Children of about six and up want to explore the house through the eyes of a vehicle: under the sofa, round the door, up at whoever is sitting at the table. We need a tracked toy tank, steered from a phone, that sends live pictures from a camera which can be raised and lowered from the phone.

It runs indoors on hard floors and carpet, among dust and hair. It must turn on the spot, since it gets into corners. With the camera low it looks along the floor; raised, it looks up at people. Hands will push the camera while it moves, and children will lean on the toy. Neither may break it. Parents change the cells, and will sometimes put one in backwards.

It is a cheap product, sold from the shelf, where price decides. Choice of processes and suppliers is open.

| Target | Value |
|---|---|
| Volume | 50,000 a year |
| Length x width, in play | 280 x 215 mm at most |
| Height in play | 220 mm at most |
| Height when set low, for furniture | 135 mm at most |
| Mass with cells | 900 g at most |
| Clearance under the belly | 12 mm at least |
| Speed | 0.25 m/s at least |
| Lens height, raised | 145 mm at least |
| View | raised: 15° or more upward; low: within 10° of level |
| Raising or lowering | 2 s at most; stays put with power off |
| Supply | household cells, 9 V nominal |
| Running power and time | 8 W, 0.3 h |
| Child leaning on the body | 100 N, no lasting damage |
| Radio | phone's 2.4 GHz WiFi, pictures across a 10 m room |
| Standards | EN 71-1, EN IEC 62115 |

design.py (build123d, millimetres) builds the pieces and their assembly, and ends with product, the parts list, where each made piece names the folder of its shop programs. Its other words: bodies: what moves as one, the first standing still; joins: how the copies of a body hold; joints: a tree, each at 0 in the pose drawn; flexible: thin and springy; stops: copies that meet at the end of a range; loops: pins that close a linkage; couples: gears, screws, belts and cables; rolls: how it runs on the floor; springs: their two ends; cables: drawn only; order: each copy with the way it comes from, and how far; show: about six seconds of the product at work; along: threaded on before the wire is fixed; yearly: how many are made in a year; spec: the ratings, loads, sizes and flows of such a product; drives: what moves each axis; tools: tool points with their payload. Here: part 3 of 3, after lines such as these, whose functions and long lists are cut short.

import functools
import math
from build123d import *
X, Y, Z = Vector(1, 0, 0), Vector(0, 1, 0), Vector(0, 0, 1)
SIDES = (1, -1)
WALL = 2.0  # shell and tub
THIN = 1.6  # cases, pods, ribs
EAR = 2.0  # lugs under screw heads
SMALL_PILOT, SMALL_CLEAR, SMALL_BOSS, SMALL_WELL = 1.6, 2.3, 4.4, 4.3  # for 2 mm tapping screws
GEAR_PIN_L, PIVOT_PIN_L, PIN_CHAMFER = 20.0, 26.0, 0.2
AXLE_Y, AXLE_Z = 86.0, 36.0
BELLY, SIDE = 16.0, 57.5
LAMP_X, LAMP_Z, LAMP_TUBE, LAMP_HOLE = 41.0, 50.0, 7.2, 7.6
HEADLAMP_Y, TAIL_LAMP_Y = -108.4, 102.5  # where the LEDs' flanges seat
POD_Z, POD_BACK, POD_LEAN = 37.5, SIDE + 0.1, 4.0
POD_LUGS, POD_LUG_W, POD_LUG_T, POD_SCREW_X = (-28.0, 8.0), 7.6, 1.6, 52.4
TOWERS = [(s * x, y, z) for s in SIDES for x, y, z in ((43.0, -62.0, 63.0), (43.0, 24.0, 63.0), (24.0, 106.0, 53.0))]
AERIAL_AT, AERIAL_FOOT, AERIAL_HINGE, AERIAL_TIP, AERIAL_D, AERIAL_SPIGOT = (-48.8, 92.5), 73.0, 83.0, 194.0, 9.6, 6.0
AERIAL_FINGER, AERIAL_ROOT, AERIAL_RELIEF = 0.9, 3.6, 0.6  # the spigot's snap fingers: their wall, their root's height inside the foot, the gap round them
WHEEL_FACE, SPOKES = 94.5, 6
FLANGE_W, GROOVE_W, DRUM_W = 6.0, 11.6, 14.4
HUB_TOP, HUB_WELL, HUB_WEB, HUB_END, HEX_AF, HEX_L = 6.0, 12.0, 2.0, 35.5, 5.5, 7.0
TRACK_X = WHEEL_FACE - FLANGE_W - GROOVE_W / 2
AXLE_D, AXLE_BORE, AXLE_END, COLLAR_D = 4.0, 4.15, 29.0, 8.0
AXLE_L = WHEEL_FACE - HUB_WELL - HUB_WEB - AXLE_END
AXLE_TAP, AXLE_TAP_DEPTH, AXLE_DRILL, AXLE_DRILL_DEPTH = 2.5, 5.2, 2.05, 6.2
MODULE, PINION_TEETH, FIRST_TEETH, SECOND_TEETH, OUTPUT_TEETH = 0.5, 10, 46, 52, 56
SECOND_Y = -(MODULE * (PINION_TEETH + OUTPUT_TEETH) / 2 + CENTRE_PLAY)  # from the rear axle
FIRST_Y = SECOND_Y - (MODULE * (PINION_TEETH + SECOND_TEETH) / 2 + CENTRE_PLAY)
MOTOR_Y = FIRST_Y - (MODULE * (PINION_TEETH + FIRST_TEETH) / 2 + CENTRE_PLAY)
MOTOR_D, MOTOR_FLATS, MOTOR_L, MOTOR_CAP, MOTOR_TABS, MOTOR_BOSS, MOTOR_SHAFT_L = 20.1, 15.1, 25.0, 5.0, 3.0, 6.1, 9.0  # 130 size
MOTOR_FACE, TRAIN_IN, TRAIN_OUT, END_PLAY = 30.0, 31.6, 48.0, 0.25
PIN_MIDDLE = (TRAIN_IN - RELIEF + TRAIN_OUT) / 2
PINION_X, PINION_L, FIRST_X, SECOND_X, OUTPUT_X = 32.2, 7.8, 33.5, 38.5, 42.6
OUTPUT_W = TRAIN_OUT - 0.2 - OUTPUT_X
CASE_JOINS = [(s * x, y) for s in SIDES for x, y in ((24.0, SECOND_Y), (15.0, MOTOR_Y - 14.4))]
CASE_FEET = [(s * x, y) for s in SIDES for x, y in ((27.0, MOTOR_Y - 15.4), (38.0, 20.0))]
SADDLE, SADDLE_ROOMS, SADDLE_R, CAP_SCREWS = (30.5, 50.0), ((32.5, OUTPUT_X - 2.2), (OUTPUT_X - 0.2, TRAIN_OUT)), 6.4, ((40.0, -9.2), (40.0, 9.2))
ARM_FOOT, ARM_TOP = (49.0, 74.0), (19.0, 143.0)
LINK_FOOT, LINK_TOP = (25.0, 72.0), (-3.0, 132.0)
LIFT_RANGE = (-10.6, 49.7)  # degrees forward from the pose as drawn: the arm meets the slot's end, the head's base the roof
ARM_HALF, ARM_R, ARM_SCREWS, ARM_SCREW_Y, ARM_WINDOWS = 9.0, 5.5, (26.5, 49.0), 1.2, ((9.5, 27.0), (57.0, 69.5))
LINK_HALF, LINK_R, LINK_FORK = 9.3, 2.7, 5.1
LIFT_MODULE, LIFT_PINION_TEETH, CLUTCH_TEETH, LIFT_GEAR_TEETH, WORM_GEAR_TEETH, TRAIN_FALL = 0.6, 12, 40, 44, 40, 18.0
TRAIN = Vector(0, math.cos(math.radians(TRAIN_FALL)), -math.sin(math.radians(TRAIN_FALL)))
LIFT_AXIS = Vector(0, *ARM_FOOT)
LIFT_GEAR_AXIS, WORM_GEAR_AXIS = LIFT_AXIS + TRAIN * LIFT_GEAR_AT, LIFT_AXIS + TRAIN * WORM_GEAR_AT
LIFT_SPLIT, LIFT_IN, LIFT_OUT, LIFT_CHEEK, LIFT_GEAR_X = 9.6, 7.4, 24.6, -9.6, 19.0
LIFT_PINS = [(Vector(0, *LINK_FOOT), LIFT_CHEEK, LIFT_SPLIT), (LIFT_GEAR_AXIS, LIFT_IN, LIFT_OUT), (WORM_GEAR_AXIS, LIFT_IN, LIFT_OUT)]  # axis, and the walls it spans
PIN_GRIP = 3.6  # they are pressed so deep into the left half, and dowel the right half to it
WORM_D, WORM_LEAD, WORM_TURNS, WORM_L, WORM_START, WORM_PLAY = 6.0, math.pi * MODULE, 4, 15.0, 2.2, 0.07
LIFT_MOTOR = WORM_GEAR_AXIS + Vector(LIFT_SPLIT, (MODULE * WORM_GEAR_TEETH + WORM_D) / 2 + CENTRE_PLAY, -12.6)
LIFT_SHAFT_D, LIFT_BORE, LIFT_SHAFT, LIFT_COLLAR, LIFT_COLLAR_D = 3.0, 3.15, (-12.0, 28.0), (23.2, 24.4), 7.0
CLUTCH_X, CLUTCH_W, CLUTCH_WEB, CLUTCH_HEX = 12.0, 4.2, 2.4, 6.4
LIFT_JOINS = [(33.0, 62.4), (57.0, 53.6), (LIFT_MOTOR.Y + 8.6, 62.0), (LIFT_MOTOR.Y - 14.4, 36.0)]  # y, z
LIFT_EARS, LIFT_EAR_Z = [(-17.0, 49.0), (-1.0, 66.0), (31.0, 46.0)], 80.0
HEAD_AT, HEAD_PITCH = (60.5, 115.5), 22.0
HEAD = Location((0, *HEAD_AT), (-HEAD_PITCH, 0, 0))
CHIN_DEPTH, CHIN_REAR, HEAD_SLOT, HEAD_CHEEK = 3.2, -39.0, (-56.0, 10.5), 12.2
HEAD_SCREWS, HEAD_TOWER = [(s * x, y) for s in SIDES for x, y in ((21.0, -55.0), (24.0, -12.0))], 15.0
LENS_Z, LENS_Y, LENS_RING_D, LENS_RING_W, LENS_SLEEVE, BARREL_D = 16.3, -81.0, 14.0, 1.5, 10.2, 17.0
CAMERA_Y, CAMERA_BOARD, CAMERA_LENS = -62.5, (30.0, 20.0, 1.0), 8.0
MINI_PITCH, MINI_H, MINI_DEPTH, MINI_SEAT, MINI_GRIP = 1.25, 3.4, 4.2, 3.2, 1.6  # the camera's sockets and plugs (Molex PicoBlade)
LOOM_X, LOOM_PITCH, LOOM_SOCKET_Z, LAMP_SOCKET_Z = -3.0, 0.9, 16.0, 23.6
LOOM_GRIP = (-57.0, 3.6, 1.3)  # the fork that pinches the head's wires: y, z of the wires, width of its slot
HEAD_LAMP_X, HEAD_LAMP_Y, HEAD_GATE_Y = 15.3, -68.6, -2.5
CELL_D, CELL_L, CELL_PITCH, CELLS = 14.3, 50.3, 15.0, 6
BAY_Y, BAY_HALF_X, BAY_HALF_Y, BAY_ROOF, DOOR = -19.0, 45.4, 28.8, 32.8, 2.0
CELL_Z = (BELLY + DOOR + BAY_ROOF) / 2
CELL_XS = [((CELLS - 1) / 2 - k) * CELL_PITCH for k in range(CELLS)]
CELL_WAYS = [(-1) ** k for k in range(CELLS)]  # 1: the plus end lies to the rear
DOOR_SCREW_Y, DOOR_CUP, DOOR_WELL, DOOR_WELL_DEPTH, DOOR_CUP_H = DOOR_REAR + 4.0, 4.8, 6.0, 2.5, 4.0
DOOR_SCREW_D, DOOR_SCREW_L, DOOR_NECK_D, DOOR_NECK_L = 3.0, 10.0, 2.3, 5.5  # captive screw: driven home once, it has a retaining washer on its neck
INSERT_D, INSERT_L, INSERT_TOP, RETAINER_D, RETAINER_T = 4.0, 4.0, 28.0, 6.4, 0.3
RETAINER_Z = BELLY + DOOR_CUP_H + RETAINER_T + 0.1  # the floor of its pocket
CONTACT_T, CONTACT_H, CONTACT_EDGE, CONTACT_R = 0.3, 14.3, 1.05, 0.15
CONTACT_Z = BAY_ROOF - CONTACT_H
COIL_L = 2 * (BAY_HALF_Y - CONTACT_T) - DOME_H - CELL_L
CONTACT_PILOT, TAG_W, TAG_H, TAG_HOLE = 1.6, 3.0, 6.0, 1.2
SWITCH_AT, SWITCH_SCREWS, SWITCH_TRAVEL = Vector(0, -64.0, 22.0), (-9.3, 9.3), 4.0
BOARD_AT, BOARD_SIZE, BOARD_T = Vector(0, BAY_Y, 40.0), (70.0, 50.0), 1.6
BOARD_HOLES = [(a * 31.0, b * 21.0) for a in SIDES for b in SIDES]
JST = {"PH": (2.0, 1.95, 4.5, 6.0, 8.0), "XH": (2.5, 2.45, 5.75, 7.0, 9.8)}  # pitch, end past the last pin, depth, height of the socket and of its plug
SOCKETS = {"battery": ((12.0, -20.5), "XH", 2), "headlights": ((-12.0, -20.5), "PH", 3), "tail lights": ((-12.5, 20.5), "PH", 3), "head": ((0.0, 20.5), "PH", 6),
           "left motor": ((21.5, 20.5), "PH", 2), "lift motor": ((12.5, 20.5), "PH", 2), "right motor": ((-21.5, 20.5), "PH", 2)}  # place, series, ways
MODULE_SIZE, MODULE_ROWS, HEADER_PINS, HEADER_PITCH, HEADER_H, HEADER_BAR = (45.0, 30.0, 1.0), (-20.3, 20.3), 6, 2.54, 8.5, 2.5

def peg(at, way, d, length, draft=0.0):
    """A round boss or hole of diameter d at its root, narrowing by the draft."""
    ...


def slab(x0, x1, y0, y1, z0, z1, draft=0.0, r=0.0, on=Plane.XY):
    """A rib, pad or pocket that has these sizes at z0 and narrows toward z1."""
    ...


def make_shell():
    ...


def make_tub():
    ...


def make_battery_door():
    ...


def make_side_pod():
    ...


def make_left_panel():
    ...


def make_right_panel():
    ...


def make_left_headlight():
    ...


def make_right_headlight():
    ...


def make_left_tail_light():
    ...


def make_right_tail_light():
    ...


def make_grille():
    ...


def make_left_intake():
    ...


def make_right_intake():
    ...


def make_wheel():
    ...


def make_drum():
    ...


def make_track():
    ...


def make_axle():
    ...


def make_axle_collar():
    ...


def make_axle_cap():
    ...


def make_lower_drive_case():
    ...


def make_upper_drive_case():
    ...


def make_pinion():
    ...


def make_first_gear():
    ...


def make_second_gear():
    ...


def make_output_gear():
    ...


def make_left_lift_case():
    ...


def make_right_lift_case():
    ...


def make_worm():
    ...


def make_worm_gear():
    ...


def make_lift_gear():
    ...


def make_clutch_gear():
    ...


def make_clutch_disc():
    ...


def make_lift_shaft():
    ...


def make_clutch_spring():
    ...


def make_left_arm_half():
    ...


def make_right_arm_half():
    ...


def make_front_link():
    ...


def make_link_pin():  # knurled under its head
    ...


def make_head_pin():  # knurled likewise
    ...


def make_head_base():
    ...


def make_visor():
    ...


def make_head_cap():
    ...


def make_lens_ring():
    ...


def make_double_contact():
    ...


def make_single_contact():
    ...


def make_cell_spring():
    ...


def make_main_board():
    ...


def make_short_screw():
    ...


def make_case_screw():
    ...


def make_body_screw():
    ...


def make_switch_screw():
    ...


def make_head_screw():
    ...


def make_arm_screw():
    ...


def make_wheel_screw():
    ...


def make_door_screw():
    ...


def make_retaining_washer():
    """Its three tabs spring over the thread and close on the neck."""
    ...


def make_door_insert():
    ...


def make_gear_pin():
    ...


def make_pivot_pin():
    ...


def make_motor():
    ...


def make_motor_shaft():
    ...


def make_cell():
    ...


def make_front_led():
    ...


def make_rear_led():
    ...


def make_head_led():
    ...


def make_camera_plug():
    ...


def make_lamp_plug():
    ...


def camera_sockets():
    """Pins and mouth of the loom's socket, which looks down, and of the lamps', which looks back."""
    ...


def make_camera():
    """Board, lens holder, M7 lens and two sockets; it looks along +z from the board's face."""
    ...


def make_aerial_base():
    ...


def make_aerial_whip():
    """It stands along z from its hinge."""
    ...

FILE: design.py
def make_switch_body():
    """Its eared front plate lies on z = 0, and the lever hangs below."""
    with BuildPart() as body:
        add([slab(-12, 12, -3.45, 3.45, 0, 0.5, r=1), slab(-6.35, 6.35, -3.45, 3.45, 0.5, 8)])
        add([slab(x - 0.6, x + 0.6, -0.2, 0.2, 8, 11) for x in (-4.7, 0, 4.7)])
        add([slab(-2.1 - SWITCH_TRAVEL / 2, 2.1 + SWITCH_TRAVEL / 2, -1.6, 1.6, 0, 2), *(peg((x, 0, 0), Z, SMALL_CLEAR, 1) for x in SWITCH_SCREWS)], mode=Mode.SUBTRACT)
    return body.part


def make_switch_lever():
    with BuildPart() as lever:
        add(slab(-2 - SWITCH_TRAVEL / 2, 2 - SWITCH_TRAVEL / 2, -1.5, 1.5, 1.95, BELLY - 1 - SWITCH_AT.Z))
    return lever.part


def housing_sizes(name):
    """Half length and half depth of a lead's socket, its height, and that of its plug."""
    _, series, ways = SOCKETS[name]
    pitch, end, deep, high, top = JST[series]
    return (ways - 1) * pitch / 2 + end, deep / 2, high, top


def socket(name):
    half, side, high, _ = housing_sizes(name)
    with BuildPart() as housing:
        add(slab(-half, half, -side, side, 0, high))
        add([slab(0.5 - half, half - 0.5, 0.5 - side, side - 0.5, 1.2, high), slab(-0.6, 0.6, -side, 0, 2.5, high)], mode=Mode.SUBTRACT)
    return housing.part


def plug(name):
    half, side, high, top = housing_sizes(name)
    with BuildPart() as housing:
        add([slab(0.5 - half, half - 0.5, 0.49 - side, side - 0.49, 1.2, top), slab(-half, half, -side, side, high + 0.6, top), slab(-0.5, 0.5, 0.05 - side, 0, 2.7, top)])  # body, grip and key
    return housing.part


def make_socket():
    return socket("left motor")


def make_plug():
    return plug("left motor")


def make_battery_socket():
    return socket("battery")


def make_battery_plug():
    return plug("battery")


def make_light_socket():
    return socket("headlights")


def make_light_plug():
    return plug("headlights")


def make_head_socket():
    return socket("head")


def make_head_plug():
    return plug("head")


def header_places():
    return [(n - (HEADER_PINS - 1) / 2) * HEADER_PITCH for n in range(HEADER_PINS)]


def make_module_socket():
    with BuildPart() as strip:
        add(slab(-1.25, 1.25, -HEADER_PINS * HEADER_PITCH / 2, HEADER_PINS * HEADER_PITCH / 2, 0, HEADER_H))
        add([slab(-0.31, 0.31, y - 0.31, y + 0.31, HEADER_H, 2) for y in header_places()], mode=Mode.SUBTRACT)
    return strip.part

def make_wifi_module():
    """Its two headers' bars stand on z = 0."""
    wide, deep, thick = MODULE_SIZE
    with BuildPart() as module:
        add(slab(-wide / 2, wide / 2, -deep / 2, deep / 2, HEADER_BAR, HEADER_BAR + thick))
        add([slab(-12, 16, -12, 9, HEADER_BAR + thick, HEADER_BAR + thick + 2.5), peg((-16, 11, HEADER_BAR + thick), Z, 2.6, 2)])  # shield and U.FL socket
        for x in MODULE_ROWS:
            add(slab(x - 1.25, x + 1.25, -HEADER_PINS * HEADER_PITCH / 2, HEADER_PINS * HEADER_PITCH / 2, 0, HEADER_BAR))
            add([slab(x - 0.32, x + 0.32, y - 0.32, y + 0.32, 0, -6) for y in header_places()])
    return module.part


# ---------------------------------------------------------------- places

def place(at, z_dir, x_dir=None):
    return Plane(origin=at, x_dir=x_dir, z_dir=z_dir).location


def screwed(at, way):
    """A screw whose head bears at a point, its shank pointing along a way."""
    return place(at, -way)


def on_axle(side, x, y, turn=0.0):
    return place((side * x, y, AXLE_Z), X * side, Y.rotate(Axis.X, turn))


def on_board(name):
    return Location(BOARD_TOP + Vector(*SOCKETS[name][0]))


def in_head(x, y, z):
    return (HEAD * Location((x, y, z))).position


def in_arm(x, y, z):
    return (ARM * Location((x, y, z))).position


ARM = place(LIFT_AXIS, Vector(0, *ARM_TOP) - LIFT_AXIS, X)
LINK = place((0, *LINK_FOOT), Vector(0, *LINK_TOP) - Vector(0, *LINK_FOOT), X)
HEAD_UP, HEAD_FORWARD, ARM_UP = Z.rotate(Axis.X, -HEAD_PITCH), -Y.rotate(Axis.X, -HEAD_PITCH), (Vector(0, *ARM_TOP) - LIFT_AXIS).normalized()
CORNERS = [(1, AXLE_Y, 26), (-1, AXLE_Y, 0), (1, -AXLE_Y, 9), (-1, -AXLE_Y, 0)]  # side, y, and how each wheel stands
TRAINS = [(s, AXLE_Y + y) for s in SIDES for y in (FIRST_Y, SECOND_Y)]
BOARD_TOP = BOARD_AT + Z * BOARD_T
MOTOR_LEADS, LIGHT_LEADS = ("left motor", "lift motor", "right motor"), ("headlights", "tail lights")
CAMERA = HEAD * place((0, CAMERA_Y, LENS_Z), -Y, X)
LOOM_PLUG, LAMP_PLUG = (CAMERA * mouth.location for _, mouth in camera_sockets())
COILS = [(Vector(x, BAY_Y - way * (BAY_HALF_Y - CONTACT_T), CELL_Z), Y * way) for x, way in zip(CELL_XS, CELL_WAYS)]  # foot and way of each cell's spring
DOUBLES = [(-1, k * CELL_PITCH) for k in (2, 0, -2)] + [(1, k * CELL_PITCH) for k in (1, -1)]
LIFT_PIN_MIDDLE = (LIFT_IN + LIFT_OUT) / 2

if __name__ == "__main__":
    wheel, drum, track, axle, pod = make_wheel(), make_drum(), make_track(), make_axle(), make_side_pod()
    motor, motor_shaft, pinion, gear_pin = make_motor(), make_motor_shaft(), make_pinion(), make_gear_pin()
    first_gear, second_gear, output_gear, collar, axle_cap = make_first_gear(), make_second_gear(), make_output_gear(), make_axle_collar(), make_axle_cap()
    short_screw, case_screw, body_screw, wheel_screw = make_short_screw(), make_case_screw(), make_body_screw(), make_wheel_screw()
    switch_screw, head_screw, arm_screw = make_switch_screw(), make_head_screw(), make_arm_screw()
    cell, double, single, front_led, rear_led, head_led = make_cell(), make_double_contact(), make_single_contact(), make_front_led(), make_rear_led(), make_head_led()
    lead_socket, lead_plug, module_socket, cell_spring, pivot_pin = make_socket(), make_plug(), make_module_socket(), make_cell_spring(), make_pivot_pin()
    light_socket, light_plug = make_light_socket(), make_light_plug()
    assembly = Compound(children=[
        Location() * make_tub(),  # Tub-1
        Location() * make_shell(),  # Shell-1
        Location() * make_battery_door(),  # Battery door-1
        *[place((s * POD_BACK, 0, POD_Z), X * s, Z * -s) * pod for s in SIDES],  # Side pod
        Location() * make_left_panel(),  # Left panel-1
        Location() * make_right_panel(),  # Right panel-1
        Location() * make_left_headlight(),  # Left headlight-1
        Location() * make_right_headlight(),  # Right headlight-1
        Location() * make_left_tail_light(),  # Left tail light-1
        Location() * make_right_tail_light(),  # Right tail light-1
        Location() * make_grille(),  # Grille-1
        Location() * make_left_intake(),  # Left intake-1
        Location() * make_right_intake(),  # Right intake-1
        Location((*AERIAL_AT, AERIAL_FOOT)) * make_aerial_base(),  # Aerial base-1
        Location((*AERIAL_AT, AERIAL_HINGE)) * make_aerial_whip(),  # Aerial whip-1
        *[on_axle(s, WHEEL_FACE, y, turn) * wheel for s, y, turn in CORNERS],  # Wheel
        *[on_axle(s, WHEEL_FACE - FLANGE_W - GROOVE_W, y, turn) * drum for s, y, turn in CORNERS],  # Drum
        *[on_axle(s, AXLE_END, y, turn) * axle for s, y, turn in CORNERS],  # Axle
        *[on_axle(s, WHEEL_FACE - HUB_WELL, y) * wheel_screw for s, y, _ in CORNERS],  # Wheel screw
        *[on_axle(s, TRACK_X, 0) * track for s in SIDES],  # Track
        *[place((s * (OUTPUT_X + OUTPUT_W), -AXLE_Y, AXLE_Z), X * -s) * collar for s in SIDES],  # Axle collar
        *[place((0, -AXLE_Y, AXLE_Z), Z, X * s) * axle_cap for s in SIDES],  # Axle cap
        place((0, AXLE_Y, AXLE_Z), -Z, -X) * make_lower_drive_case(),  # Lower drive case-1
        place((0, AXLE_Y, AXLE_Z), Z, X) * make_upper_drive_case(),  # Upper drive case-1
        *[on_axle(s, MOTOR_FACE, AXLE_Y + MOTOR_Y) * motor for s in SIDES],  # Motor
        place(LIFT_MOTOR, Z, Y) * motor,  # Motor-3
        *[on_axle(s, MOTOR_FACE, AXLE_Y + MOTOR_Y) * motor_shaft for s in SIDES],  # Motor shaft
        place(LIFT_MOTOR, Z, Y) * motor_shaft,  # Motor shaft-3
        *[on_axle(s, PINION_X, AXLE_Y + MOTOR_Y) * pinion for s in SIDES],  # Pinion
        *[on_axle(s, 0, AXLE_Y + FIRST_Y) * first_gear for s in SIDES],  # First gear
        *[on_axle(s, 0, AXLE_Y + SECOND_Y) * second_gear for s in SIDES],  # Second gear
        *[on_axle(s, OUTPUT_X, AXLE_Y) * output_gear for s in SIDES],  # Output gear
        *[on_axle(s, PIN_MIDDLE - GEAR_PIN_L / 2, y) * gear_pin for s, y in TRAINS],  # Gear pin
        Location() * make_left_lift_case(),  # Left lift case-1
        Location() * make_right_lift_case(),  # Right lift case-1
        place(LIFT_MOTOR + Z * WORM_START, Z, -Y) * make_worm(),  # Worm-1
        place(WORM_GEAR_AXIS, X, TRAIN) * make_worm_gear(),  # Worm gear-1
        place(LIFT_GEAR_AXIS, X, TRAIN) * make_lift_gear(),  # Lift gear-1
        place(LIFT_AXIS, X, TRAIN) * make_clutch_gear(),  # Clutch gear-1
        place(LIFT_AXIS, X, TRAIN) * make_clutch_disc(),  # Clutch disc-1
        place(LIFT_AXIS + X * (CLUTCH_X + CLUTCH_WEB), X) * make_clutch_spring(),  # Clutch spring-1
        place(LIFT_AXIS, X) * make_lift_shaft(),  # Lift shaft-1
        ARM * make_left_arm_half(),  # Left arm half-1
        ARM * make_right_arm_half(),  # Right arm half-1
        LINK * make_front_link(),  # Front link-1
        *[place(at + X * (left - PIN_GRIP), X) * pivot_pin for at, left, _ in LIFT_PINS],  # Pivot pin
        place((HEAD_CHEEK - 0.13, *ARM_TOP), X) * make_head_pin(),  # Head pin-1
        place((LINK_HALF, *LINK_TOP), X) * make_link_pin(),  # Link pin-1
        HEAD * make_head_base(),  # Head base-1
        HEAD * make_visor(),  # Visor-1
        HEAD * make_head_cap(),  # Head cap-1
        HEAD * place((0, LENS_Y - 0.3, LENS_Z), -Y) * make_lens_ring(),  # Lens ring-1
        CAMERA * make_camera(),  # Camera-1
        LOOM_PLUG * make_camera_plug(),  # Camera plug-1
        LAMP_PLUG * make_lamp_plug(),  # Lamp plug-1
        *[HEAD * place((s * HEAD_LAMP_X, HEAD_LAMP_Y + 1.03, LENS_Z), -Y, Z) * head_led for s in SIDES],  # Head LED
        *[place((s * LAMP_X, HEADLAMP_Y + 1, LAMP_Z), -Y, X) * front_led for s in SIDES],  # Front LED
        *[place((s * LAMP_X, TAIL_LAMP_Y - 1, LAMP_Z), Y, X) * rear_led for s in SIDES],  # Rear LED
        *[place(at + way * COIL_L, way) * cell for at, way in COILS],  # Cell
        *[place(at, way) * cell_spring for at, way in COILS],  # Cell spring
        *[place((x, BAY_Y + end * BAY_HALF_Y, CONTACT_Z), Y * -end, X * end) * double for end, x in DOUBLES],  # Double contact
        *[place((s * CELL_XS[0], BAY_Y + BAY_HALF_Y, CONTACT_Z), -Y, X) * single for s in SIDES],  # Single contact
        Location(SWITCH_AT) * make_switch_body(),  # Switch body-1
        Location(SWITCH_AT) * make_switch_lever(),  # Switch lever-1
        Location(BOARD_AT) * make_main_board(),  # Main board-1
        *[on_board(name) * lead_socket for name in MOTOR_LEADS],  # Socket
        *[on_board(name) * lead_plug for name in MOTOR_LEADS],  # Plug
        *[on_board(name) * light_socket for name in LIGHT_LEADS],  # Light socket
        *[on_board(name) * light_plug for name in LIGHT_LEADS],  # Light plug
        on_board("battery") * make_battery_socket(),  # Battery socket-1
        on_board("battery") * make_battery_plug(),  # Battery plug-1
        on_board("head") * make_head_socket(),  # Head socket-1
        on_board("head") * make_head_plug(),  # Head plug-1
        *[Location(BOARD_TOP + X * x) * module_socket for x in MODULE_ROWS],  # Module socket
        Location(BOARD_TOP + Z * HEADER_H) * make_wifi_module(),  # WiFi module-1
        *[screwed((x, y, z - WALL), Z) * body_screw for x, y, z in TOWERS],  # Body screw
        *[screwed((x, AXLE_Y + y, AXLE_Z + EAR), -Z) * body_screw for x, y in CASE_FEET],  # Body screw
        *[screwed((x, AXLE_Y + y, AXLE_Z + EAR), -Z) * case_screw for x, y in CASE_JOINS],  # Case screw
        *[screwed((s * x, y - AXLE_Y, AXLE_Z + EAR), -Z) * case_screw for s in SIDES for x, y in CAP_SCREWS],  # Case screw
        *[screwed((s * POD_SCREW_X, y, POD_Z + POD_LUG_T / 2 + 0.05), -Z) * case_screw for s in SIDES for y in POD_LUGS],  # Case screw
        *[screwed((LIFT_SPLIT + EAR, y, z), -X) * case_screw for y, z in LIFT_JOINS],  # Case screw
        *[screwed((x, y, LIFT_EAR_Z - EAR), Z) * case_screw for x, y in LIFT_EARS],  # Case screw
        screwed((0, DOOR_SCREW_Y, BELLY + DOOR_WELL_DEPTH), Z) * make_door_screw(),  # Door screw-1
        place((0, DOOR_SCREW_Y, RETAINER_Z), -Z) * make_retaining_washer(),  # Retaining washer-1
        Location((0, DOOR_SCREW_Y, INSERT_TOP)) * make_door_insert(),  # Door insert-1
        *[screwed(BOARD_TOP + Vector(x, y), -Z) * short_screw for x, y in BOARD_HOLES],  # Short screw
        *[screwed(SWITCH_AT + Vector(x, 0, 0.5), -Z) * switch_screw for x in SWITCH_SCREWS],  # Switch screw
        *[ARM * screwed((ARM_HALF - 2, ARM_SCREW_Y, z), -X) * arm_screw for z in ARM_SCREWS],  # Arm screw
        *[HEAD * screwed((x, y, HEAD_TOWER - THIN), Z) * head_screw for x, y in HEAD_SCREWS],  # Head screw
    ])


# ---------------------------------------------------------------- wiring

def lead(colour, d, start, end, *points):
    """A wire through points (body, place); it leaves the first along start and meets the last along end."""
    spots = [Vector(p) for _, p in points]
    ways = [start, *((b - a).normalized() + (c - b).normalized() for a, b, c in zip(spots, spots[1:], spots[2:])), end]
    return {"d": d, "finish": f"{colour} plastic", "through": [[body, list(p), list(way.normalized())] for (body, _), p, way in zip(points, spots, ways)]}


def fixed(*points):
    return [("hull", p) for p in points]


def pole(name, k):
    """The top of a plug, from over its first contact (k = -1) to over its last (1)."""
    at, series, ways = SOCKETS[name]
    pitch, *_, top = JST[series]
    return BOARD_TOP + Vector(*at, top) + X * k * (ways - 1) * pitch / 2


def down_the_arm(k):
    """Core k of the loom: from the camera's plug through the grip, the right arm half's two windows and the lift case's notch to the head's plug."""
    (grip_y, grip_z, _), step, back = LOOM_GRIP, k - 2.5, CAMERA_Y + CAMERA_BOARD[2] + MINI_H / 2
    x, top, pinched, high = LOOM_X + step * LOOM_PITCH, pole("head", step / 2.5), LOOM_X + math.copysign(0.3, step), grip_z + (abs(step) - 1.5) * 0.7
    head = [(LOOM_X + step * MINI_PITCH, back, LOOM_SOCKET_Z - MINI_GRIP), (pinched, back - 0.6, high + 3), (pinched, grip_y - 1, high), (pinched, grip_y + 1, high), (x, -51, 0.5)]
    return [*(("head", in_head(*p)) for p in head), *(("arm", in_arm(x, y, z)) for y, z in ((-4.2, 62), (-2.7, 55), (-2.7, 38), (-2.7, 24), (-6.5, 15))),
            *fixed((x, 40, 68), (x, 39.5, 60), (x, 30, 55), (x, 10, 63), (x, -12, 66), (x, -19, 62.5), (top.X, -12, 59), top + Vector(0, -3, 7), top)]


def wiring():
    """Each lead that goes to the shell lies in a bight, so that the shell lifts 60 mm before its plugs are drawn."""
    wires, tag_y, terminal = [], BAY_Y + BAY_HALF_Y - CONTACT_T / 2, SWITCH_AT + Z * 11
    tag_z, motor_y = CONTACT_Z + CONTACT_H + TAG_H, AXLE_Y + MOTOR_Y
    wires.append(lead("red", 1.2, Z, -Z, *fixed((CELL_XS[0], tag_y, tag_z), (39, 3, 44), (41, -20, 43), (36, -48, 42), (12, -62, 43), terminal + Vector(1.5, 0, 6), terminal)))
    wires.append(lead("red", 1.2, Z, -Z, *fixed(terminal - X * 4.7, (-4, -62, 46), (5, -50, 58), pole("battery", -1) + Vector(-0.6, -1.5, 6), pole("battery", -1))))
    wires.append(lead("black", 1.2, Z, -Z, *fixed((CELL_XS[-1], tag_y, tag_z), (-39, 3, 44), (-41, -20, 46), (-34, -46, 58), (-10, -48, 63), (8, -42, 61), pole("battery", 1) + Vector(-0.8, 0, 6), pole("battery", 1))))
    for k, colour in ((-1, "red"), (1, "black")):
        for s, name in ((1, "left motor"), (-1, "right motor")):
            y = motor_y + k * MOTOR_D / 3
            wires.append(lead(colour, 0.9, Z, -Z, *fixed((s * 2.1, y, AXLE_Z + 1), (s * 1.6, y - k * 0.4, AXLE_Z + 8), (s * (1.6 - k * 0.4), y - 4, 49.5), (s * (12 - k), 21, 50.5 + k),
                                                         pole(name, k) + Vector(-s, 8, 7), pole(name, k) + Vector(0, 1.2, 4.5), pole(name, k))))
        tab = LIFT_MOTOR + Vector(0, k * MOTOR_D / 3, -MOTOR_L - MOTOR_TABS)
        wires.append(lead(colour, 0.9, -Z, -Z, *fixed(tab, tab + Vector(-6, 0, -4), (-6 + k, 84 + 3 * k, 30), (-7 + k, 76, 49), (-7 + k, 46, 54), (-3 + k, 24, 51.5),
                                                      pole("lift motor", k) + Vector(-3, 10, 7), pole("lift motor", k) + Vector(0, 1.5, 5), pole("lift motor", k))))
        for s in SIDES:
            x = s * LAMP_X + k * 1.25
            wires.append(lead(colour, 0.8, Y, -Z, *fixed((x, HEADLAMP_Y + 5, LAMP_Z), (x - s * 5, -94, 50), (s * 23 + k, -89, 40), (s * 19 + k, -81, 26), (s * 19 + k, -73, 36), (s * 18 + k, -63, 54),
                                                         pole("headlights", k) + Vector(s * 3, -8, 8), pole("headlights", k) + Vector(0, -1.2, 4.5), pole("headlights", k))))
            wires.append(lead(colour, 0.8, Z - Y, -Z, *fixed((x, TAIL_LAMP_Y - 5, LAMP_Z), (x, 87, 56), (s * 39 + k, 68, 57), (s * 37 + k, 54, 71), (s * 35 + k, 42, 66), (s * 33 + k, 31, 52),
                                                          pole("tail lights", k) + Vector(s * 4, 9, 11), pole("tail lights", k) + Vector(0, 1.2, 5), pole("tail lights", k))))
            z, mouth = LENS_Z + k * 1.25, CAMERA_Y + CAMERA_BOARD[2] + MINI_DEPTH + MINI_GRIP
            lamp = [(s * HEAD_LAMP_X, HEAD_LAMP_Y + 4.4, z), (s * 18.8, -61, z), (s * 15, -56, z + 2), (s * 6, -51, LAMP_SOCKET_Z + k * 0.5), (k * MINI_PITCH / 2, mouth, LAMP_SOCKET_Z)]
            wires.append(lead(colour, 0.7, X * s, HEAD_FORWARD, *(("head", in_head(*p)) for p in lamp)))
    wires += [lead(colour, 0.7, -HEAD_UP, -Z, *down_the_arm(k)) for k, colour in enumerate(("red", "white", "green", "black", "red", "red"))]
    wires.append(lead("grey", 1.1, -Z, Y, *fixed((*AERIAL_AT, AERIAL_FOOT + AERIAL_ROOT), (*AERIAL_AT, AERIAL_FOOT - 5), (-47, 89, 61.5), (-43, 72, 61), (-38, 40, 61), (-33, 4, 62), (-31, -24, 61), (-24, -31, 59), (-17, -22, 55.5),
                                                 BOARD_TOP + Vector(-16, 9.7, HEADER_H + HEADER_BAR + 2.3))))
    return wires


# ---------------------------------------------------------------- the product

def copies(name, *numbers):
    return [f"{name}-{n}" for n in numbers]


def moulded(name, finish, material="ABS"):
    return {name: {"folder": name.lower().replace(" ", "_"), "material": material, "finish": finish}}


def hinge(name, on, at, moves=None, **more):
    return {"name": name, "type": "hinge", "on": on, "moves": moves or name, "at": list(at), "axis": [1, 0, 0], **more}


def put(names, way=None, travel=30):
    names = [names] if isinstance(names, str) else names
    return {"put": names, **({"from": list(way), "travel": travel} if way is not None else {})}


def group(name, way, travel, *steps):
    return [{"group": name, "steps": list(steps)}, put("@" + name, way, travel)]


def track_side(n, side, name):
    """Bodies, joints, gear meshes and the drive of one track."""
    at = lambda y: (side * PIN_MIDDLE, y, AXLE_Z)
    wheel_of = lambda k: [f"{piece}-{k}" for piece in ("Wheel", "Drum", "Axle", "Wheel screw")]
    drive, idler, second, first, rotor = (f"{name} {part}" for part in ("drive", "idler", "second gear", "first gear", "rotor"))
    return {"bodies": {drive: [*wheel_of(n), f"Output gear-{n}"], idler: [*wheel_of(n + 2), f"Axle collar-{n}"], second: [f"Second gear-{n}"], first: [f"First gear-{n}"],
                       rotor: [f"Motor shaft-{n}", f"Pinion-{n}"]},
            "joints": [hinge(drive, "hull", at(AXLE_Y)), hinge(idler, "hull", at(-AXLE_Y)), *(hinge(j, "hull", at(AXLE_Y + y)) for j, y in ((second, SECOND_Y), (first, FIRST_Y), (rotor, MOTOR_Y)))],
            "couples": [{"follows": second, "drive": drive, "ratio": -OUTPUT_TEETH / PINION_TEETH, "between": [f"Second gear-{n}", f"Output gear-{n}"]},
                        {"follows": first, "drive": second, "ratio": -SECOND_TEETH / PINION_TEETH, "between": [f"First gear-{n}", f"Second gear-{n}"]},
                        {"follows": rotor, "drive": first, "ratio": -FIRST_TEETH / PINION_TEETH, "between": [f"Pinion-{n}", f"First gear-{n}"]},
                        {"follows": idler, "drive": drive, "between": [f"Wheel-{n + 2}", f"Wheel-{n}"], "belt": f"Track-{n}"}],
            # The motor gives 0.7 N mm continuously, and 1.6 at the driver's limit of 0.5 A, through 134:1 at 73%; at its rating the wheel makes 75 rpm (0.28 m/s).
            # Turning on the spot asks 0.06 N m on a hard floor, and 0.09 for its two seconds on one that grips.
            "drives": [{"joint": drive, "by": [f"Motor-{n}", f"Motor shaft-{n}"], "rated": 0.068, "peak": 0.156, "speed": 450}],
            "joins": [[f"Output gear-{n}", f"Axle-{n}", "press"], [f"Axle collar-{n}", f"Axle-{n + 2}", "press"], [f"Pinion-{n}", f"Motor shaft-{n}", "press"],
                      *([f"Drum-{k}", f"Wheel-{k}", "glue"] for k in (n, n + 2)), [f"{name.title()} panel-1", "Shell-1", "glue"], [f"{name.title()} intake-1", "Tub-1", "glue"],
                      *([f"{name.title()} {lamp}-1", other, "glue"] for lamp, bulb in (("headlight", "Front"), ("tail light", "Rear")) for other in ("Shell-1", f"{bulb} LED-{n}")),
                      [f"Head LED-{n}", "Visor-1", "glue"], [f"Module socket-{n}", "Main board-1", "solder"], ["WiFi module-1", f"Module socket-{n}", "press"]]}


HANDS = [(1, 1, "left"), (2, -1, "right")]
TRACKS = [track_side(*hand) for hand in HANDS]
both = lambda key: [item for side in TRACKS for item in side[key]]
WHITE, BLACK, NATURAL = "white plastic", "#141416 plastic", "#ece8da plastic"
MOTOR_NAME, SWITCH_NAME = "small brushed DC motor 130, 6 V, 12500 rpm, knurled shaft, suppressed", "panel slide switch SPDT with two ears, 3 A, 4 mm travel"
AERIAL_NAME = "2.4 GHz dipole antenna with friction hinge and snap-in base"


def gear_train(n, side):
    out = X * side
    return group(f"gear train {n}", Z, 30, put([f"Motor-{n}", f"Motor shaft-{n}"]), put(f"Pinion-{n}", out), put(f"First gear-{n}", out), put(f"Second gear-{n}", out),
                 *group(f"drive axle {n}", out, 60, put(f"Axle-{n}"), put(f"Output gear-{n}", -out)), put(copies("Gear pin", 2 * n - 1, 2 * n), out))


def lamp_unit(lens, bulb, end):
    return group(lens.lower(), Y * end, 30, put(lens + "-1"), put(bulb, Y * -end, 15))


MATES = {**{f"Plug-{n}": f"Socket-{n}" for n in (1, 2, 3)}, **{f"{kind} plug-{n}": f"{kind} socket-{n}" for kind, n in (("Light", 1), ("Light", 2), ("Battery", 1), ("Head", 1))}}
SPRUNG = [*copies("Double contact", 1, 4, 2, 5, 3), "Single contact-2"]  # the contact that carries each cell's spring
CONTACT_STEPS = [put("Single contact-1", -Z),
                 *(step for n, (plate, (_, way)) in enumerate(zip(SPRUNG, COILS), 1) for step in group(f"contact {n}", -Z, 30, put(plate), put(f"Cell spring-{n}", way, 10)))]
# Gears, clutch, pins and axle bores are greased as they go in.
ARM_STEPS = group("arm foot", X, 50, put("Left arm half-1"), put("Clutch disc-1", X), put("Clutch gear-1", X), put("Clutch spring-1", X), put("Lift shaft-1", X, 45))
LIFT_STEPS = [put("Left lift case-1"), put(copies("Pivot pin", 1, 2, 3), X, 40), put("Front link-1", X, 40),
              *group("lift motor", X, 30, put(["Motor-3", "Motor shaft-3"]), put("Worm-1", Z)), put("Worm gear-1", X, 40), *ARM_STEPS, put("Lift gear-1", X, 40),
              put("Right lift case-1", X, 40), put(copies("Case screw", 13, 14, 15, 16), X)]
# The head is built and screwed shut on the bench, on the right arm half, in whose open side the loom lies. It comes off again with two screws and the link's pin.
HEAD_STEPS = group("head", ARM_UP, 90, put("Head base-1"), put("Right arm half-1", -ARM_UP, 40), put("Head pin-1", X, 50),
                   *group("camera", HEAD_UP, 30, put("Camera-1"), put("Camera plug-1", -HEAD_UP, 10)),
                   *group("visor", HEAD_FORWARD, 110, put("Visor-1"), put(copies("Head LED", 1, 2), -HEAD_FORWARD, 10), put("Lens ring-1", HEAD_FORWARD, 10)),
                   put("Lamp plug-1", -HEAD_FORWARD, 10), put("Head cap-1", HEAD_UP), put(copies("Head screw", 1, 2, 3, 4), -HEAD_UP, 30))
SHELL_STEPS = [put("Shell-1"), put("Left panel-1", Z), put("Right panel-1", Z),
               *(step for n, _, name in HANDS for lamp, bulb, end in (("headlight", "Front", -1), ("tail light", "Rear", 1)) for step in lamp_unit(f"{name.title()} {lamp}", f"{bulb} LED-{n}", end)),
               put(["Aerial base-1", "Aerial whip-1"], Z),
               {"group": "lift unit", "steps": LIFT_STEPS}, {"put": ["@lift unit"], "path": [list(ARM_UP * -48), [0, 0, -80]]}, put(copies("Case screw", 17, 18, 19), -Z, 60),
               *HEAD_STEPS, put(copies("Arm screw", 1, 2), X), put("Link pin-1", X, 50)]
ORDER = [put("Tub-1"), put("Door insert-1", Z, 40), *CONTACT_STEPS,
         put(["Switch body-1", "Switch lever-1"], Z, 50), put(copies("Switch screw", 1, 2), Z, 50),
         *(step for n, s, _ in HANDS for step in (put(f"Side pod-{n}", Z, 50), put(copies("Case screw", 7 + 2 * n, 8 + 2 * n), Z),
                                                  *group(f"idler axle {n}", Z, 30, put(f"Axle-{n + 2}"), put(f"Axle collar-{n}", X * -s)), put(f"Axle cap-{n}", Z))),
         put(copies("Case screw", 5, 6, 7, 8), Z),
         *group("drive unit", Z, 50, put("Lower drive case-1"), *gear_train(1, 1), *gear_train(2, -1), put("Upper drive case-1", Z), put(copies("Case screw", 1, 2, 3, 4), Z)),
         put(copies("Body screw", 7, 8, 9, 10), Z),
         *group("board", Z, 40, put("Main board-1"), put([*MATES.values(), *copies("Module socket", 1, 2)], Z)),
         put(copies("Short screw", 1, 2, 3, 4), Z), put("WiFi module-1", Z), put(list(MATES), Z),
         *group("shell", Z, 60, *SHELL_STEPS), put(copies("Body screw", 1, 2, 3, 4, 5, 6), -Z, 60), put(["Grille-1", "Left intake-1", "Right intake-1"], -Y, 15),
         *(step for k, (s, _, _) in enumerate(CORNERS, 1) for step in (*group(f"wheel {k}", X * s, 30, put(f"Wheel-{k}"), put(f"Drum-{k}", X * -s)), put(f"Wheel screw-{k}", X * s))),
         {"put": copies("Track", 1, 2), "in_place": "opened"},  # each is an endless band that is stretched over the flanges
         put(copies("Cell", 1, 2, 3, 4, 5, 6), -Z), put("Retaining washer-1", -Z),  # belly up
         {"put": ["Battery door-1"], "turn": {"at": [0, BAY_Y - BAY_HALF_Y - 5.3, BELLY + 1], "axis": [1, 0, 0], "angle": -8}, "path": [[0, 2.4, -0.3], [0, 0, -20]]},
         put("Door screw-1", -Z)]

product = {
    "name": "WiFi camera tank",
    "yearly": 50000,
    "pieces": {
        **{k: v for name in ("Tub", "Shell", "Battery door", "Left arm half", "Right arm half", "Front link", "Head base", "Head cap", "Axle cap", "Left lift case", "Right lift case")
           for k, v in moulded(name, WHITE).items()},
        **{k: v for name in ("Side pod", "Wheel", "Drum", "Visor", "Lower drive case", "Upper drive case") for k, v in moulded(name, BLACK).items()},
        **{k: v for name in ("Grille", "Left intake", "Right intake") for k, v in moulded(name, "#5c6066 plastic").items()},
        **{k: v for name in ("Left panel", "Right panel") for k, v in moulded(name, "#191b26 plastic", "PC").items()},
        **{k: v for name in ("Left headlight", "Right headlight") for k, v in moulded(name, "#2a1816 plastic", "PC").items()},
        **{k: v for name in ("Left tail light", "Right tail light") for k, v in moulded(name, "#a01414 plastic", "PC").items()},
        **{k: v for name in ("Pinion", "Second gear", "Axle collar", "Worm", "Lift gear", "Clutch disc") for k, v in moulded(name, NATURAL, "acetal (POM)").items()},
        **{k: v for name in ("First gear", "Output gear", "Worm gear", "Clutch gear") for k, v in moulded(name, NATURAL, "PA6").items()},
        **moulded("Lens ring", "#dcdcf0 plastic"),
        **moulded("Track", "black rubber", "rubber NR"),
        "Axle": {"folder": "axle", "material": "cold-heading steel 23MnB4, hardened and tempered to class 8.8", "finish": "zinc steel",
                 "threads": [{"male": False, "d": AXLE_TAP, "pitch": 0.45, "from": [0, 0, AXLE_L], "to": [0, 0, AXLE_L - AXLE_TAP_DEPTH]}]},
        "Lift shaft": {"folder": "lift_shaft", "material": "cold-heading steel C10C", "finish": "zinc steel"},
        "Link pin": {"folder": "link_pin", "material": "cold-heading steel C10C", "finish": "zinc steel"},
        "Head pin": {"folder": "head_pin", "material": "cold-heading steel C10C", "finish": "zinc steel"},
        "Clutch spring": {"folder": "clutch_spring", "material": "stainless steel 304", "finish": "stainless steel"},
        "Cell spring": {"folder": "cell_spring", "material": "spring steel", "finish": "nickel"},
        "Double contact": {"folder": "double_contact", "material": "steel DC01", "finish": "nickel"},
        "Single contact": {"folder": "single_contact", "material": "steel DC01", "finish": "nickel"},
        "Main board": {"folder": "main_board", "material": "FR4", "finish": "green plastic"},
        "Motor": {"bought": MOTOR_NAME, "material": "steel", "finish": "zinc steel", "grams": 16.6},
        "Motor shaft": {"bought": MOTOR_NAME, "material": "steel", "finish": "steel", "grams": 0.27},
        "Switch body": {"bought": SWITCH_NAME, "material": "steel", "finish": "zinc steel", "grams": 1.8},
        "Switch lever": {"bought": SWITCH_NAME, "material": "pom", "finish": "black plastic", "grams": 0.2},
        "Aerial base": {"bought": AERIAL_NAME, "material": "PC", "finish": BLACK, "grams": 1.5},
        "Aerial whip": {"bought": AERIAL_NAME, "material": "TPE", "finish": BLACK, "grams": 7},
        "Camera": {"bought": "USB camera module 0.3 MP, 30 x 20, M7 lens, 5 V 0.4 W, with a lamp outlet", "material": "FR4", "finish": "black plastic", "grams": 4},
        "Camera plug": {"bought": "Molex PicoBlade plug, 6 pins, 1 A", "material": "PA6", "finish": NATURAL, "grams": 0.1},
        "Lamp plug": {"bought": "Molex PicoBlade plug, 2 pins, 1 A", "material": "PA6", "finish": NATURAL, "grams": 0.04},
        "WiFi module": {"bought": "WiFi video module 2.4 GHz, 45 x 30, USB host and serial, 3.3 V 1 W", "material": "FR4", "finish": "#1d3f8a plastic", "grams": 9},
        "Module socket": {"bought": "pin header, female 1x6, 2.54 mm pitch, 8.5 mm high", "material": "pbt, glass-filled", "finish": "black plastic", "grams": 0.25},
        "Socket": {"bought": "JST PH board socket, 2 pins, 2 A", "material": "PA6", "finish": NATURAL, "grams": 0.15},
        "Plug": {"bought": "JST PH plug, 2 pins, 2 A", "material": "PA6", "finish": WHITE, "grams": 0.15},
        "Light socket": {"bought": "JST PH board socket, 3 pins, 2 A", "material": "PA6", "finish": NATURAL, "grams": 0.2},
        "Light plug": {"bought": "JST PH plug, 3 pins, 2 A", "material": "PA6", "finish": WHITE, "grams": 0.2},
        "Battery socket": {"bought": "JST XH board socket, 2 pins, 3 A", "material": "PA6", "finish": NATURAL, "grams": 0.25},
        "Battery plug": {"bought": "JST XH plug, 2 pins, 3 A", "material": "PA6", "finish": WHITE, "grams": 0.3},
        "Head socket": {"bought": "JST PH board socket, 6 pins, 2 A", "material": "PA6", "finish": NATURAL, "grams": 0.35},
        "Head plug": {"bought": "JST PH plug, 6 pins, 2 A", "material": "PA6", "finish": WHITE, "grams": 0.35},
        "Front LED": {"bought": "LED 5", "finish": "clear"},
        "Rear LED": {"bought": "LED 5", "finish": "red plastic"},
        "Head LED": {"bought": "LED 3", "finish": "clear"},
        "Cell": {"bought": "CELL AA", "grams": 23},
        "Gear pin": {"bought": "ISO2338 2x20"},
        "Pivot pin": {"bought": "ISO2338 2x26"},
        "Door screw": {"bought": "captive pan head screw M3x10, waisted to 2.3", "material": "steel", "finish": "zinc steel", "grams": 0.75,
                       "threads": [{"male": True, "d": DOOR_SCREW_D, "pitch": 0.5, "from": [0, 0, -DOOR_NECK_L], "to": [0, 0, -DOOR_SCREW_L]}]},
        "Retaining washer": {"bought": "retaining washer for M3 captive screws, 6.4 x 0.3", "material": "spring steel", "finish": "blackened steel", "grams": 0.06, "flexible": True},
        "Door insert": {"bought": "INSERT M3x4"},
        "Wheel screw": {"bought": "ISO7045 M2.5x6 with locking patch"},
        "Short screw": {"bought": "TAPPING 2.6x7"},
        "Case screw": {"bought": "TAPPING 2.6x8"},
        "Body screw": {"bought": "TAPPING 2.6x10"},
        "Switch screw": {"bought": "TAPPING 2x4.5"},
        "Head screw": {"bought": "TAPPING 2x8"},
        "Arm screw": {"bought": "TAPPING 2x12"},
    },

    "bodies": {
        "hull": ["Tub-1", "Shell-1"], **TRACKS[0]["bodies"], **TRACKS[1]["bodies"],
        # The clutch gear turns with the arm only until it ratchets, at a stop or under a hand
        "arm": ["Left arm half-1", "Right arm half-1", *copies("Arm screw", 1, 2), "Lift shaft-1", "Clutch disc-1", "Clutch gear-1", "Clutch spring-1"],
        "link": ["Front link-1", "Link pin-1"],
        "head": ["Head base-1", "Visor-1", "Head cap-1", "Lens ring-1", "Camera-1", "Camera plug-1", "Lamp plug-1", "Head pin-1", *copies("Head LED", 1, 2), *copies("Head screw", 1, 2, 3, 4)],
        "lift gear": ["Lift gear-1"], "worm gear": ["Worm gear-1"], "lift rotor": ["Motor shaft-3", "Worm-1"],
        "aerial": ["Aerial whip-1"], "switch": ["Switch lever-1"],
    },
    "joins": [*both("joins"), ["Worm-1", "Motor shaft-3", "press"], ["Lift shaft-1", "Left arm half-1", "press"], ["Door insert-1", "Tub-1", "press"],
              *([pin, "Left lift case-1", "press"] for pin in copies("Pivot pin", 1, 2, 3)), ["Camera plug-1", "Camera-1", "press"], ["Lamp plug-1", "Camera-1", "press"],
              *([f"Cell spring-{n}", plate, "solder"] for n, plate in enumerate(SPRUNG, 1)),
              ["Link pin-1", "Front link-1", "press"], ["Head pin-1", "Head base-1", "press"], ["Lens ring-1", "Visor-1", "glue"], ["Grille-1", "Tub-1", "glue"],
              ["Aerial base-1", "Shell-1", "snap"], *(join for male, female in MATES.items() for join in ([female, "Main board-1", "solder"], [male, female, "press"]))],
    "joints": [*both("joints"),
               hinge("lift", "hull", LIFT_AXIS, "arm", range=list(LIFT_RANGE)), hinge("link", "hull", (0, *LINK_FOOT), range=[-12.5, 59.3]), hinge("head", "arm", (0, *ARM_TOP), range=[-33, 10.5]),
               hinge("lift gear", "hull", LIFT_GEAR_AXIS + X * LIFT_PIN_MIDDLE), hinge("worm gear", "hull", WORM_GEAR_AXIS + X * LIFT_PIN_MIDDLE), {**hinge("lift rotor", "hull", LIFT_MOTOR), "axis": [0, 0, 1]},
               # The aerial folds forward, beside the hump and just above the roof
               hinge("aerial", "hull", (*AERIAL_AT, AERIAL_HINGE), range=[0, 88], holds_by=["Aerial base-1", "Aerial whip-1"]),
               {**hinge("power", "hull", SWITCH_AT, "switch", range=[0, SWITCH_TRAVEL], holds_by=["Switch body-1", "Switch lever-1"]), "type": "slide"}],
    "stops": [{"joint": "lift", "at": at, "between": [piece, "Shell-1"]} for at, piece in zip(LIFT_RANGE, ("Right arm half-1", "Head base-1"))],
    "loops": [{"between": ["link", "head"], "at": [0, *LINK_TOP], "axis": [1, 0, 0]}],
    "couples": [*both("couples"),
                {"follows": "lift gear", "drive": "lift", "ratio": -CLUTCH_TEETH / LIFT_PINION_TEETH, "between": ["Lift gear-1", "Clutch gear-1"]},
                {"follows": "worm gear", "drive": "lift gear", "ratio": -LIFT_GEAR_TEETH / PINION_TEETH, "between": ["Worm gear-1", "Lift gear-1"]},
                {"follows": "lift rotor", "drive": "worm gear", "ratio": -WORM_GEAR_TEETH, "between": ["Worm-1", "Worm gear-1"]}],
    # The lift's peak is the clutch's slip torque; its motor runs at half voltage, and the worm holds the head when it is off.
    "drives": [*both("drives"), {"joint": "lift", "by": ["Motor-3", "Motor shaft-3"], "rated": 0.10, "peak": 0.14, "speed": 50}],
    "tools": [{"on": "Camera-1", "at": list(in_head(0, LENS_Y, LENS_Z)), "payload_kg": 0}],
    "springs": [{"copy": "Clutch spring-1", "from": ["arm", list(LIFT_AXIS + X * (CLUTCH_X + CLUTCH_WEB))], "to": ["arm", list(LIFT_AXIS + X * LIFT_COLLAR[0])]},
                *({"copy": f"Cell spring-{n}", "from": ["hull", list(at)], "to": ["hull", list(at + way * COIL_L)]} for n, (at, way) in enumerate(COILS, 1))],
    # The wheels stand on the tracks, and it is the tracks that run on the floor
    "rolls": {"along": [0, -1, 0], "wheels": [[f"{name} {part}", f"Wheel-{n + k}"] for n, _, name in HANDS for part, k in (("drive", 0), ("idler", 2))]},
    # Battery, 9 V, 1.9 A at most: six AA cells, the slide switch in the plus lead (it stops everything), J1 (3 A), resettable fuse F1.
    # Motor rail, 9 V, pulsed down to 6 V: DRV8848 U4 drives the left track (J3) and the lift (J4), U5 the right track (J6). Sense resistors hold each motor to 0.5 A
    # (1.5 W when stalled); U3 reads the tracks' currents and the drivers' fault line, and stops a track that stays at the limit for two seconds, or above its continuous current for ten.
    # 5 V, 0.2 A, from converter U1: camera (J7, four cores, USB to the WiFi module), headlights (J2), tail lights (J5), head lamps (J7, through the camera's lamp outlet), switched by Q1.
    # 3.3 V, 0.35 A, from converter U2: microcontroller U3 and the WiFi module (J8, J9), whose coaxial lead goes to the aerial.
    # The two lamps of a pair share one crimp for each lead.
    "cables": wiring(),
    "order": ORDER,
    "show": [{"move": {"lift": LIFT_RANGE[1]}, "seconds": 1.2}, {"light": True, "seconds": 0.3}, {"move": {"roll": 380}, "seconds": 1.4},
             {"move": {"lift": LIFT_RANGE[0]}, "seconds": 1.3}, {"move": {"roll": 0}, "seconds": 1.4}, {"move": {"lift": 0}, "seconds": 0.4}],
    "spec": {"size": [190, 240, None], "grams": 797, "volts": 9, "watts": 8, "run_hours": 0.3},
}
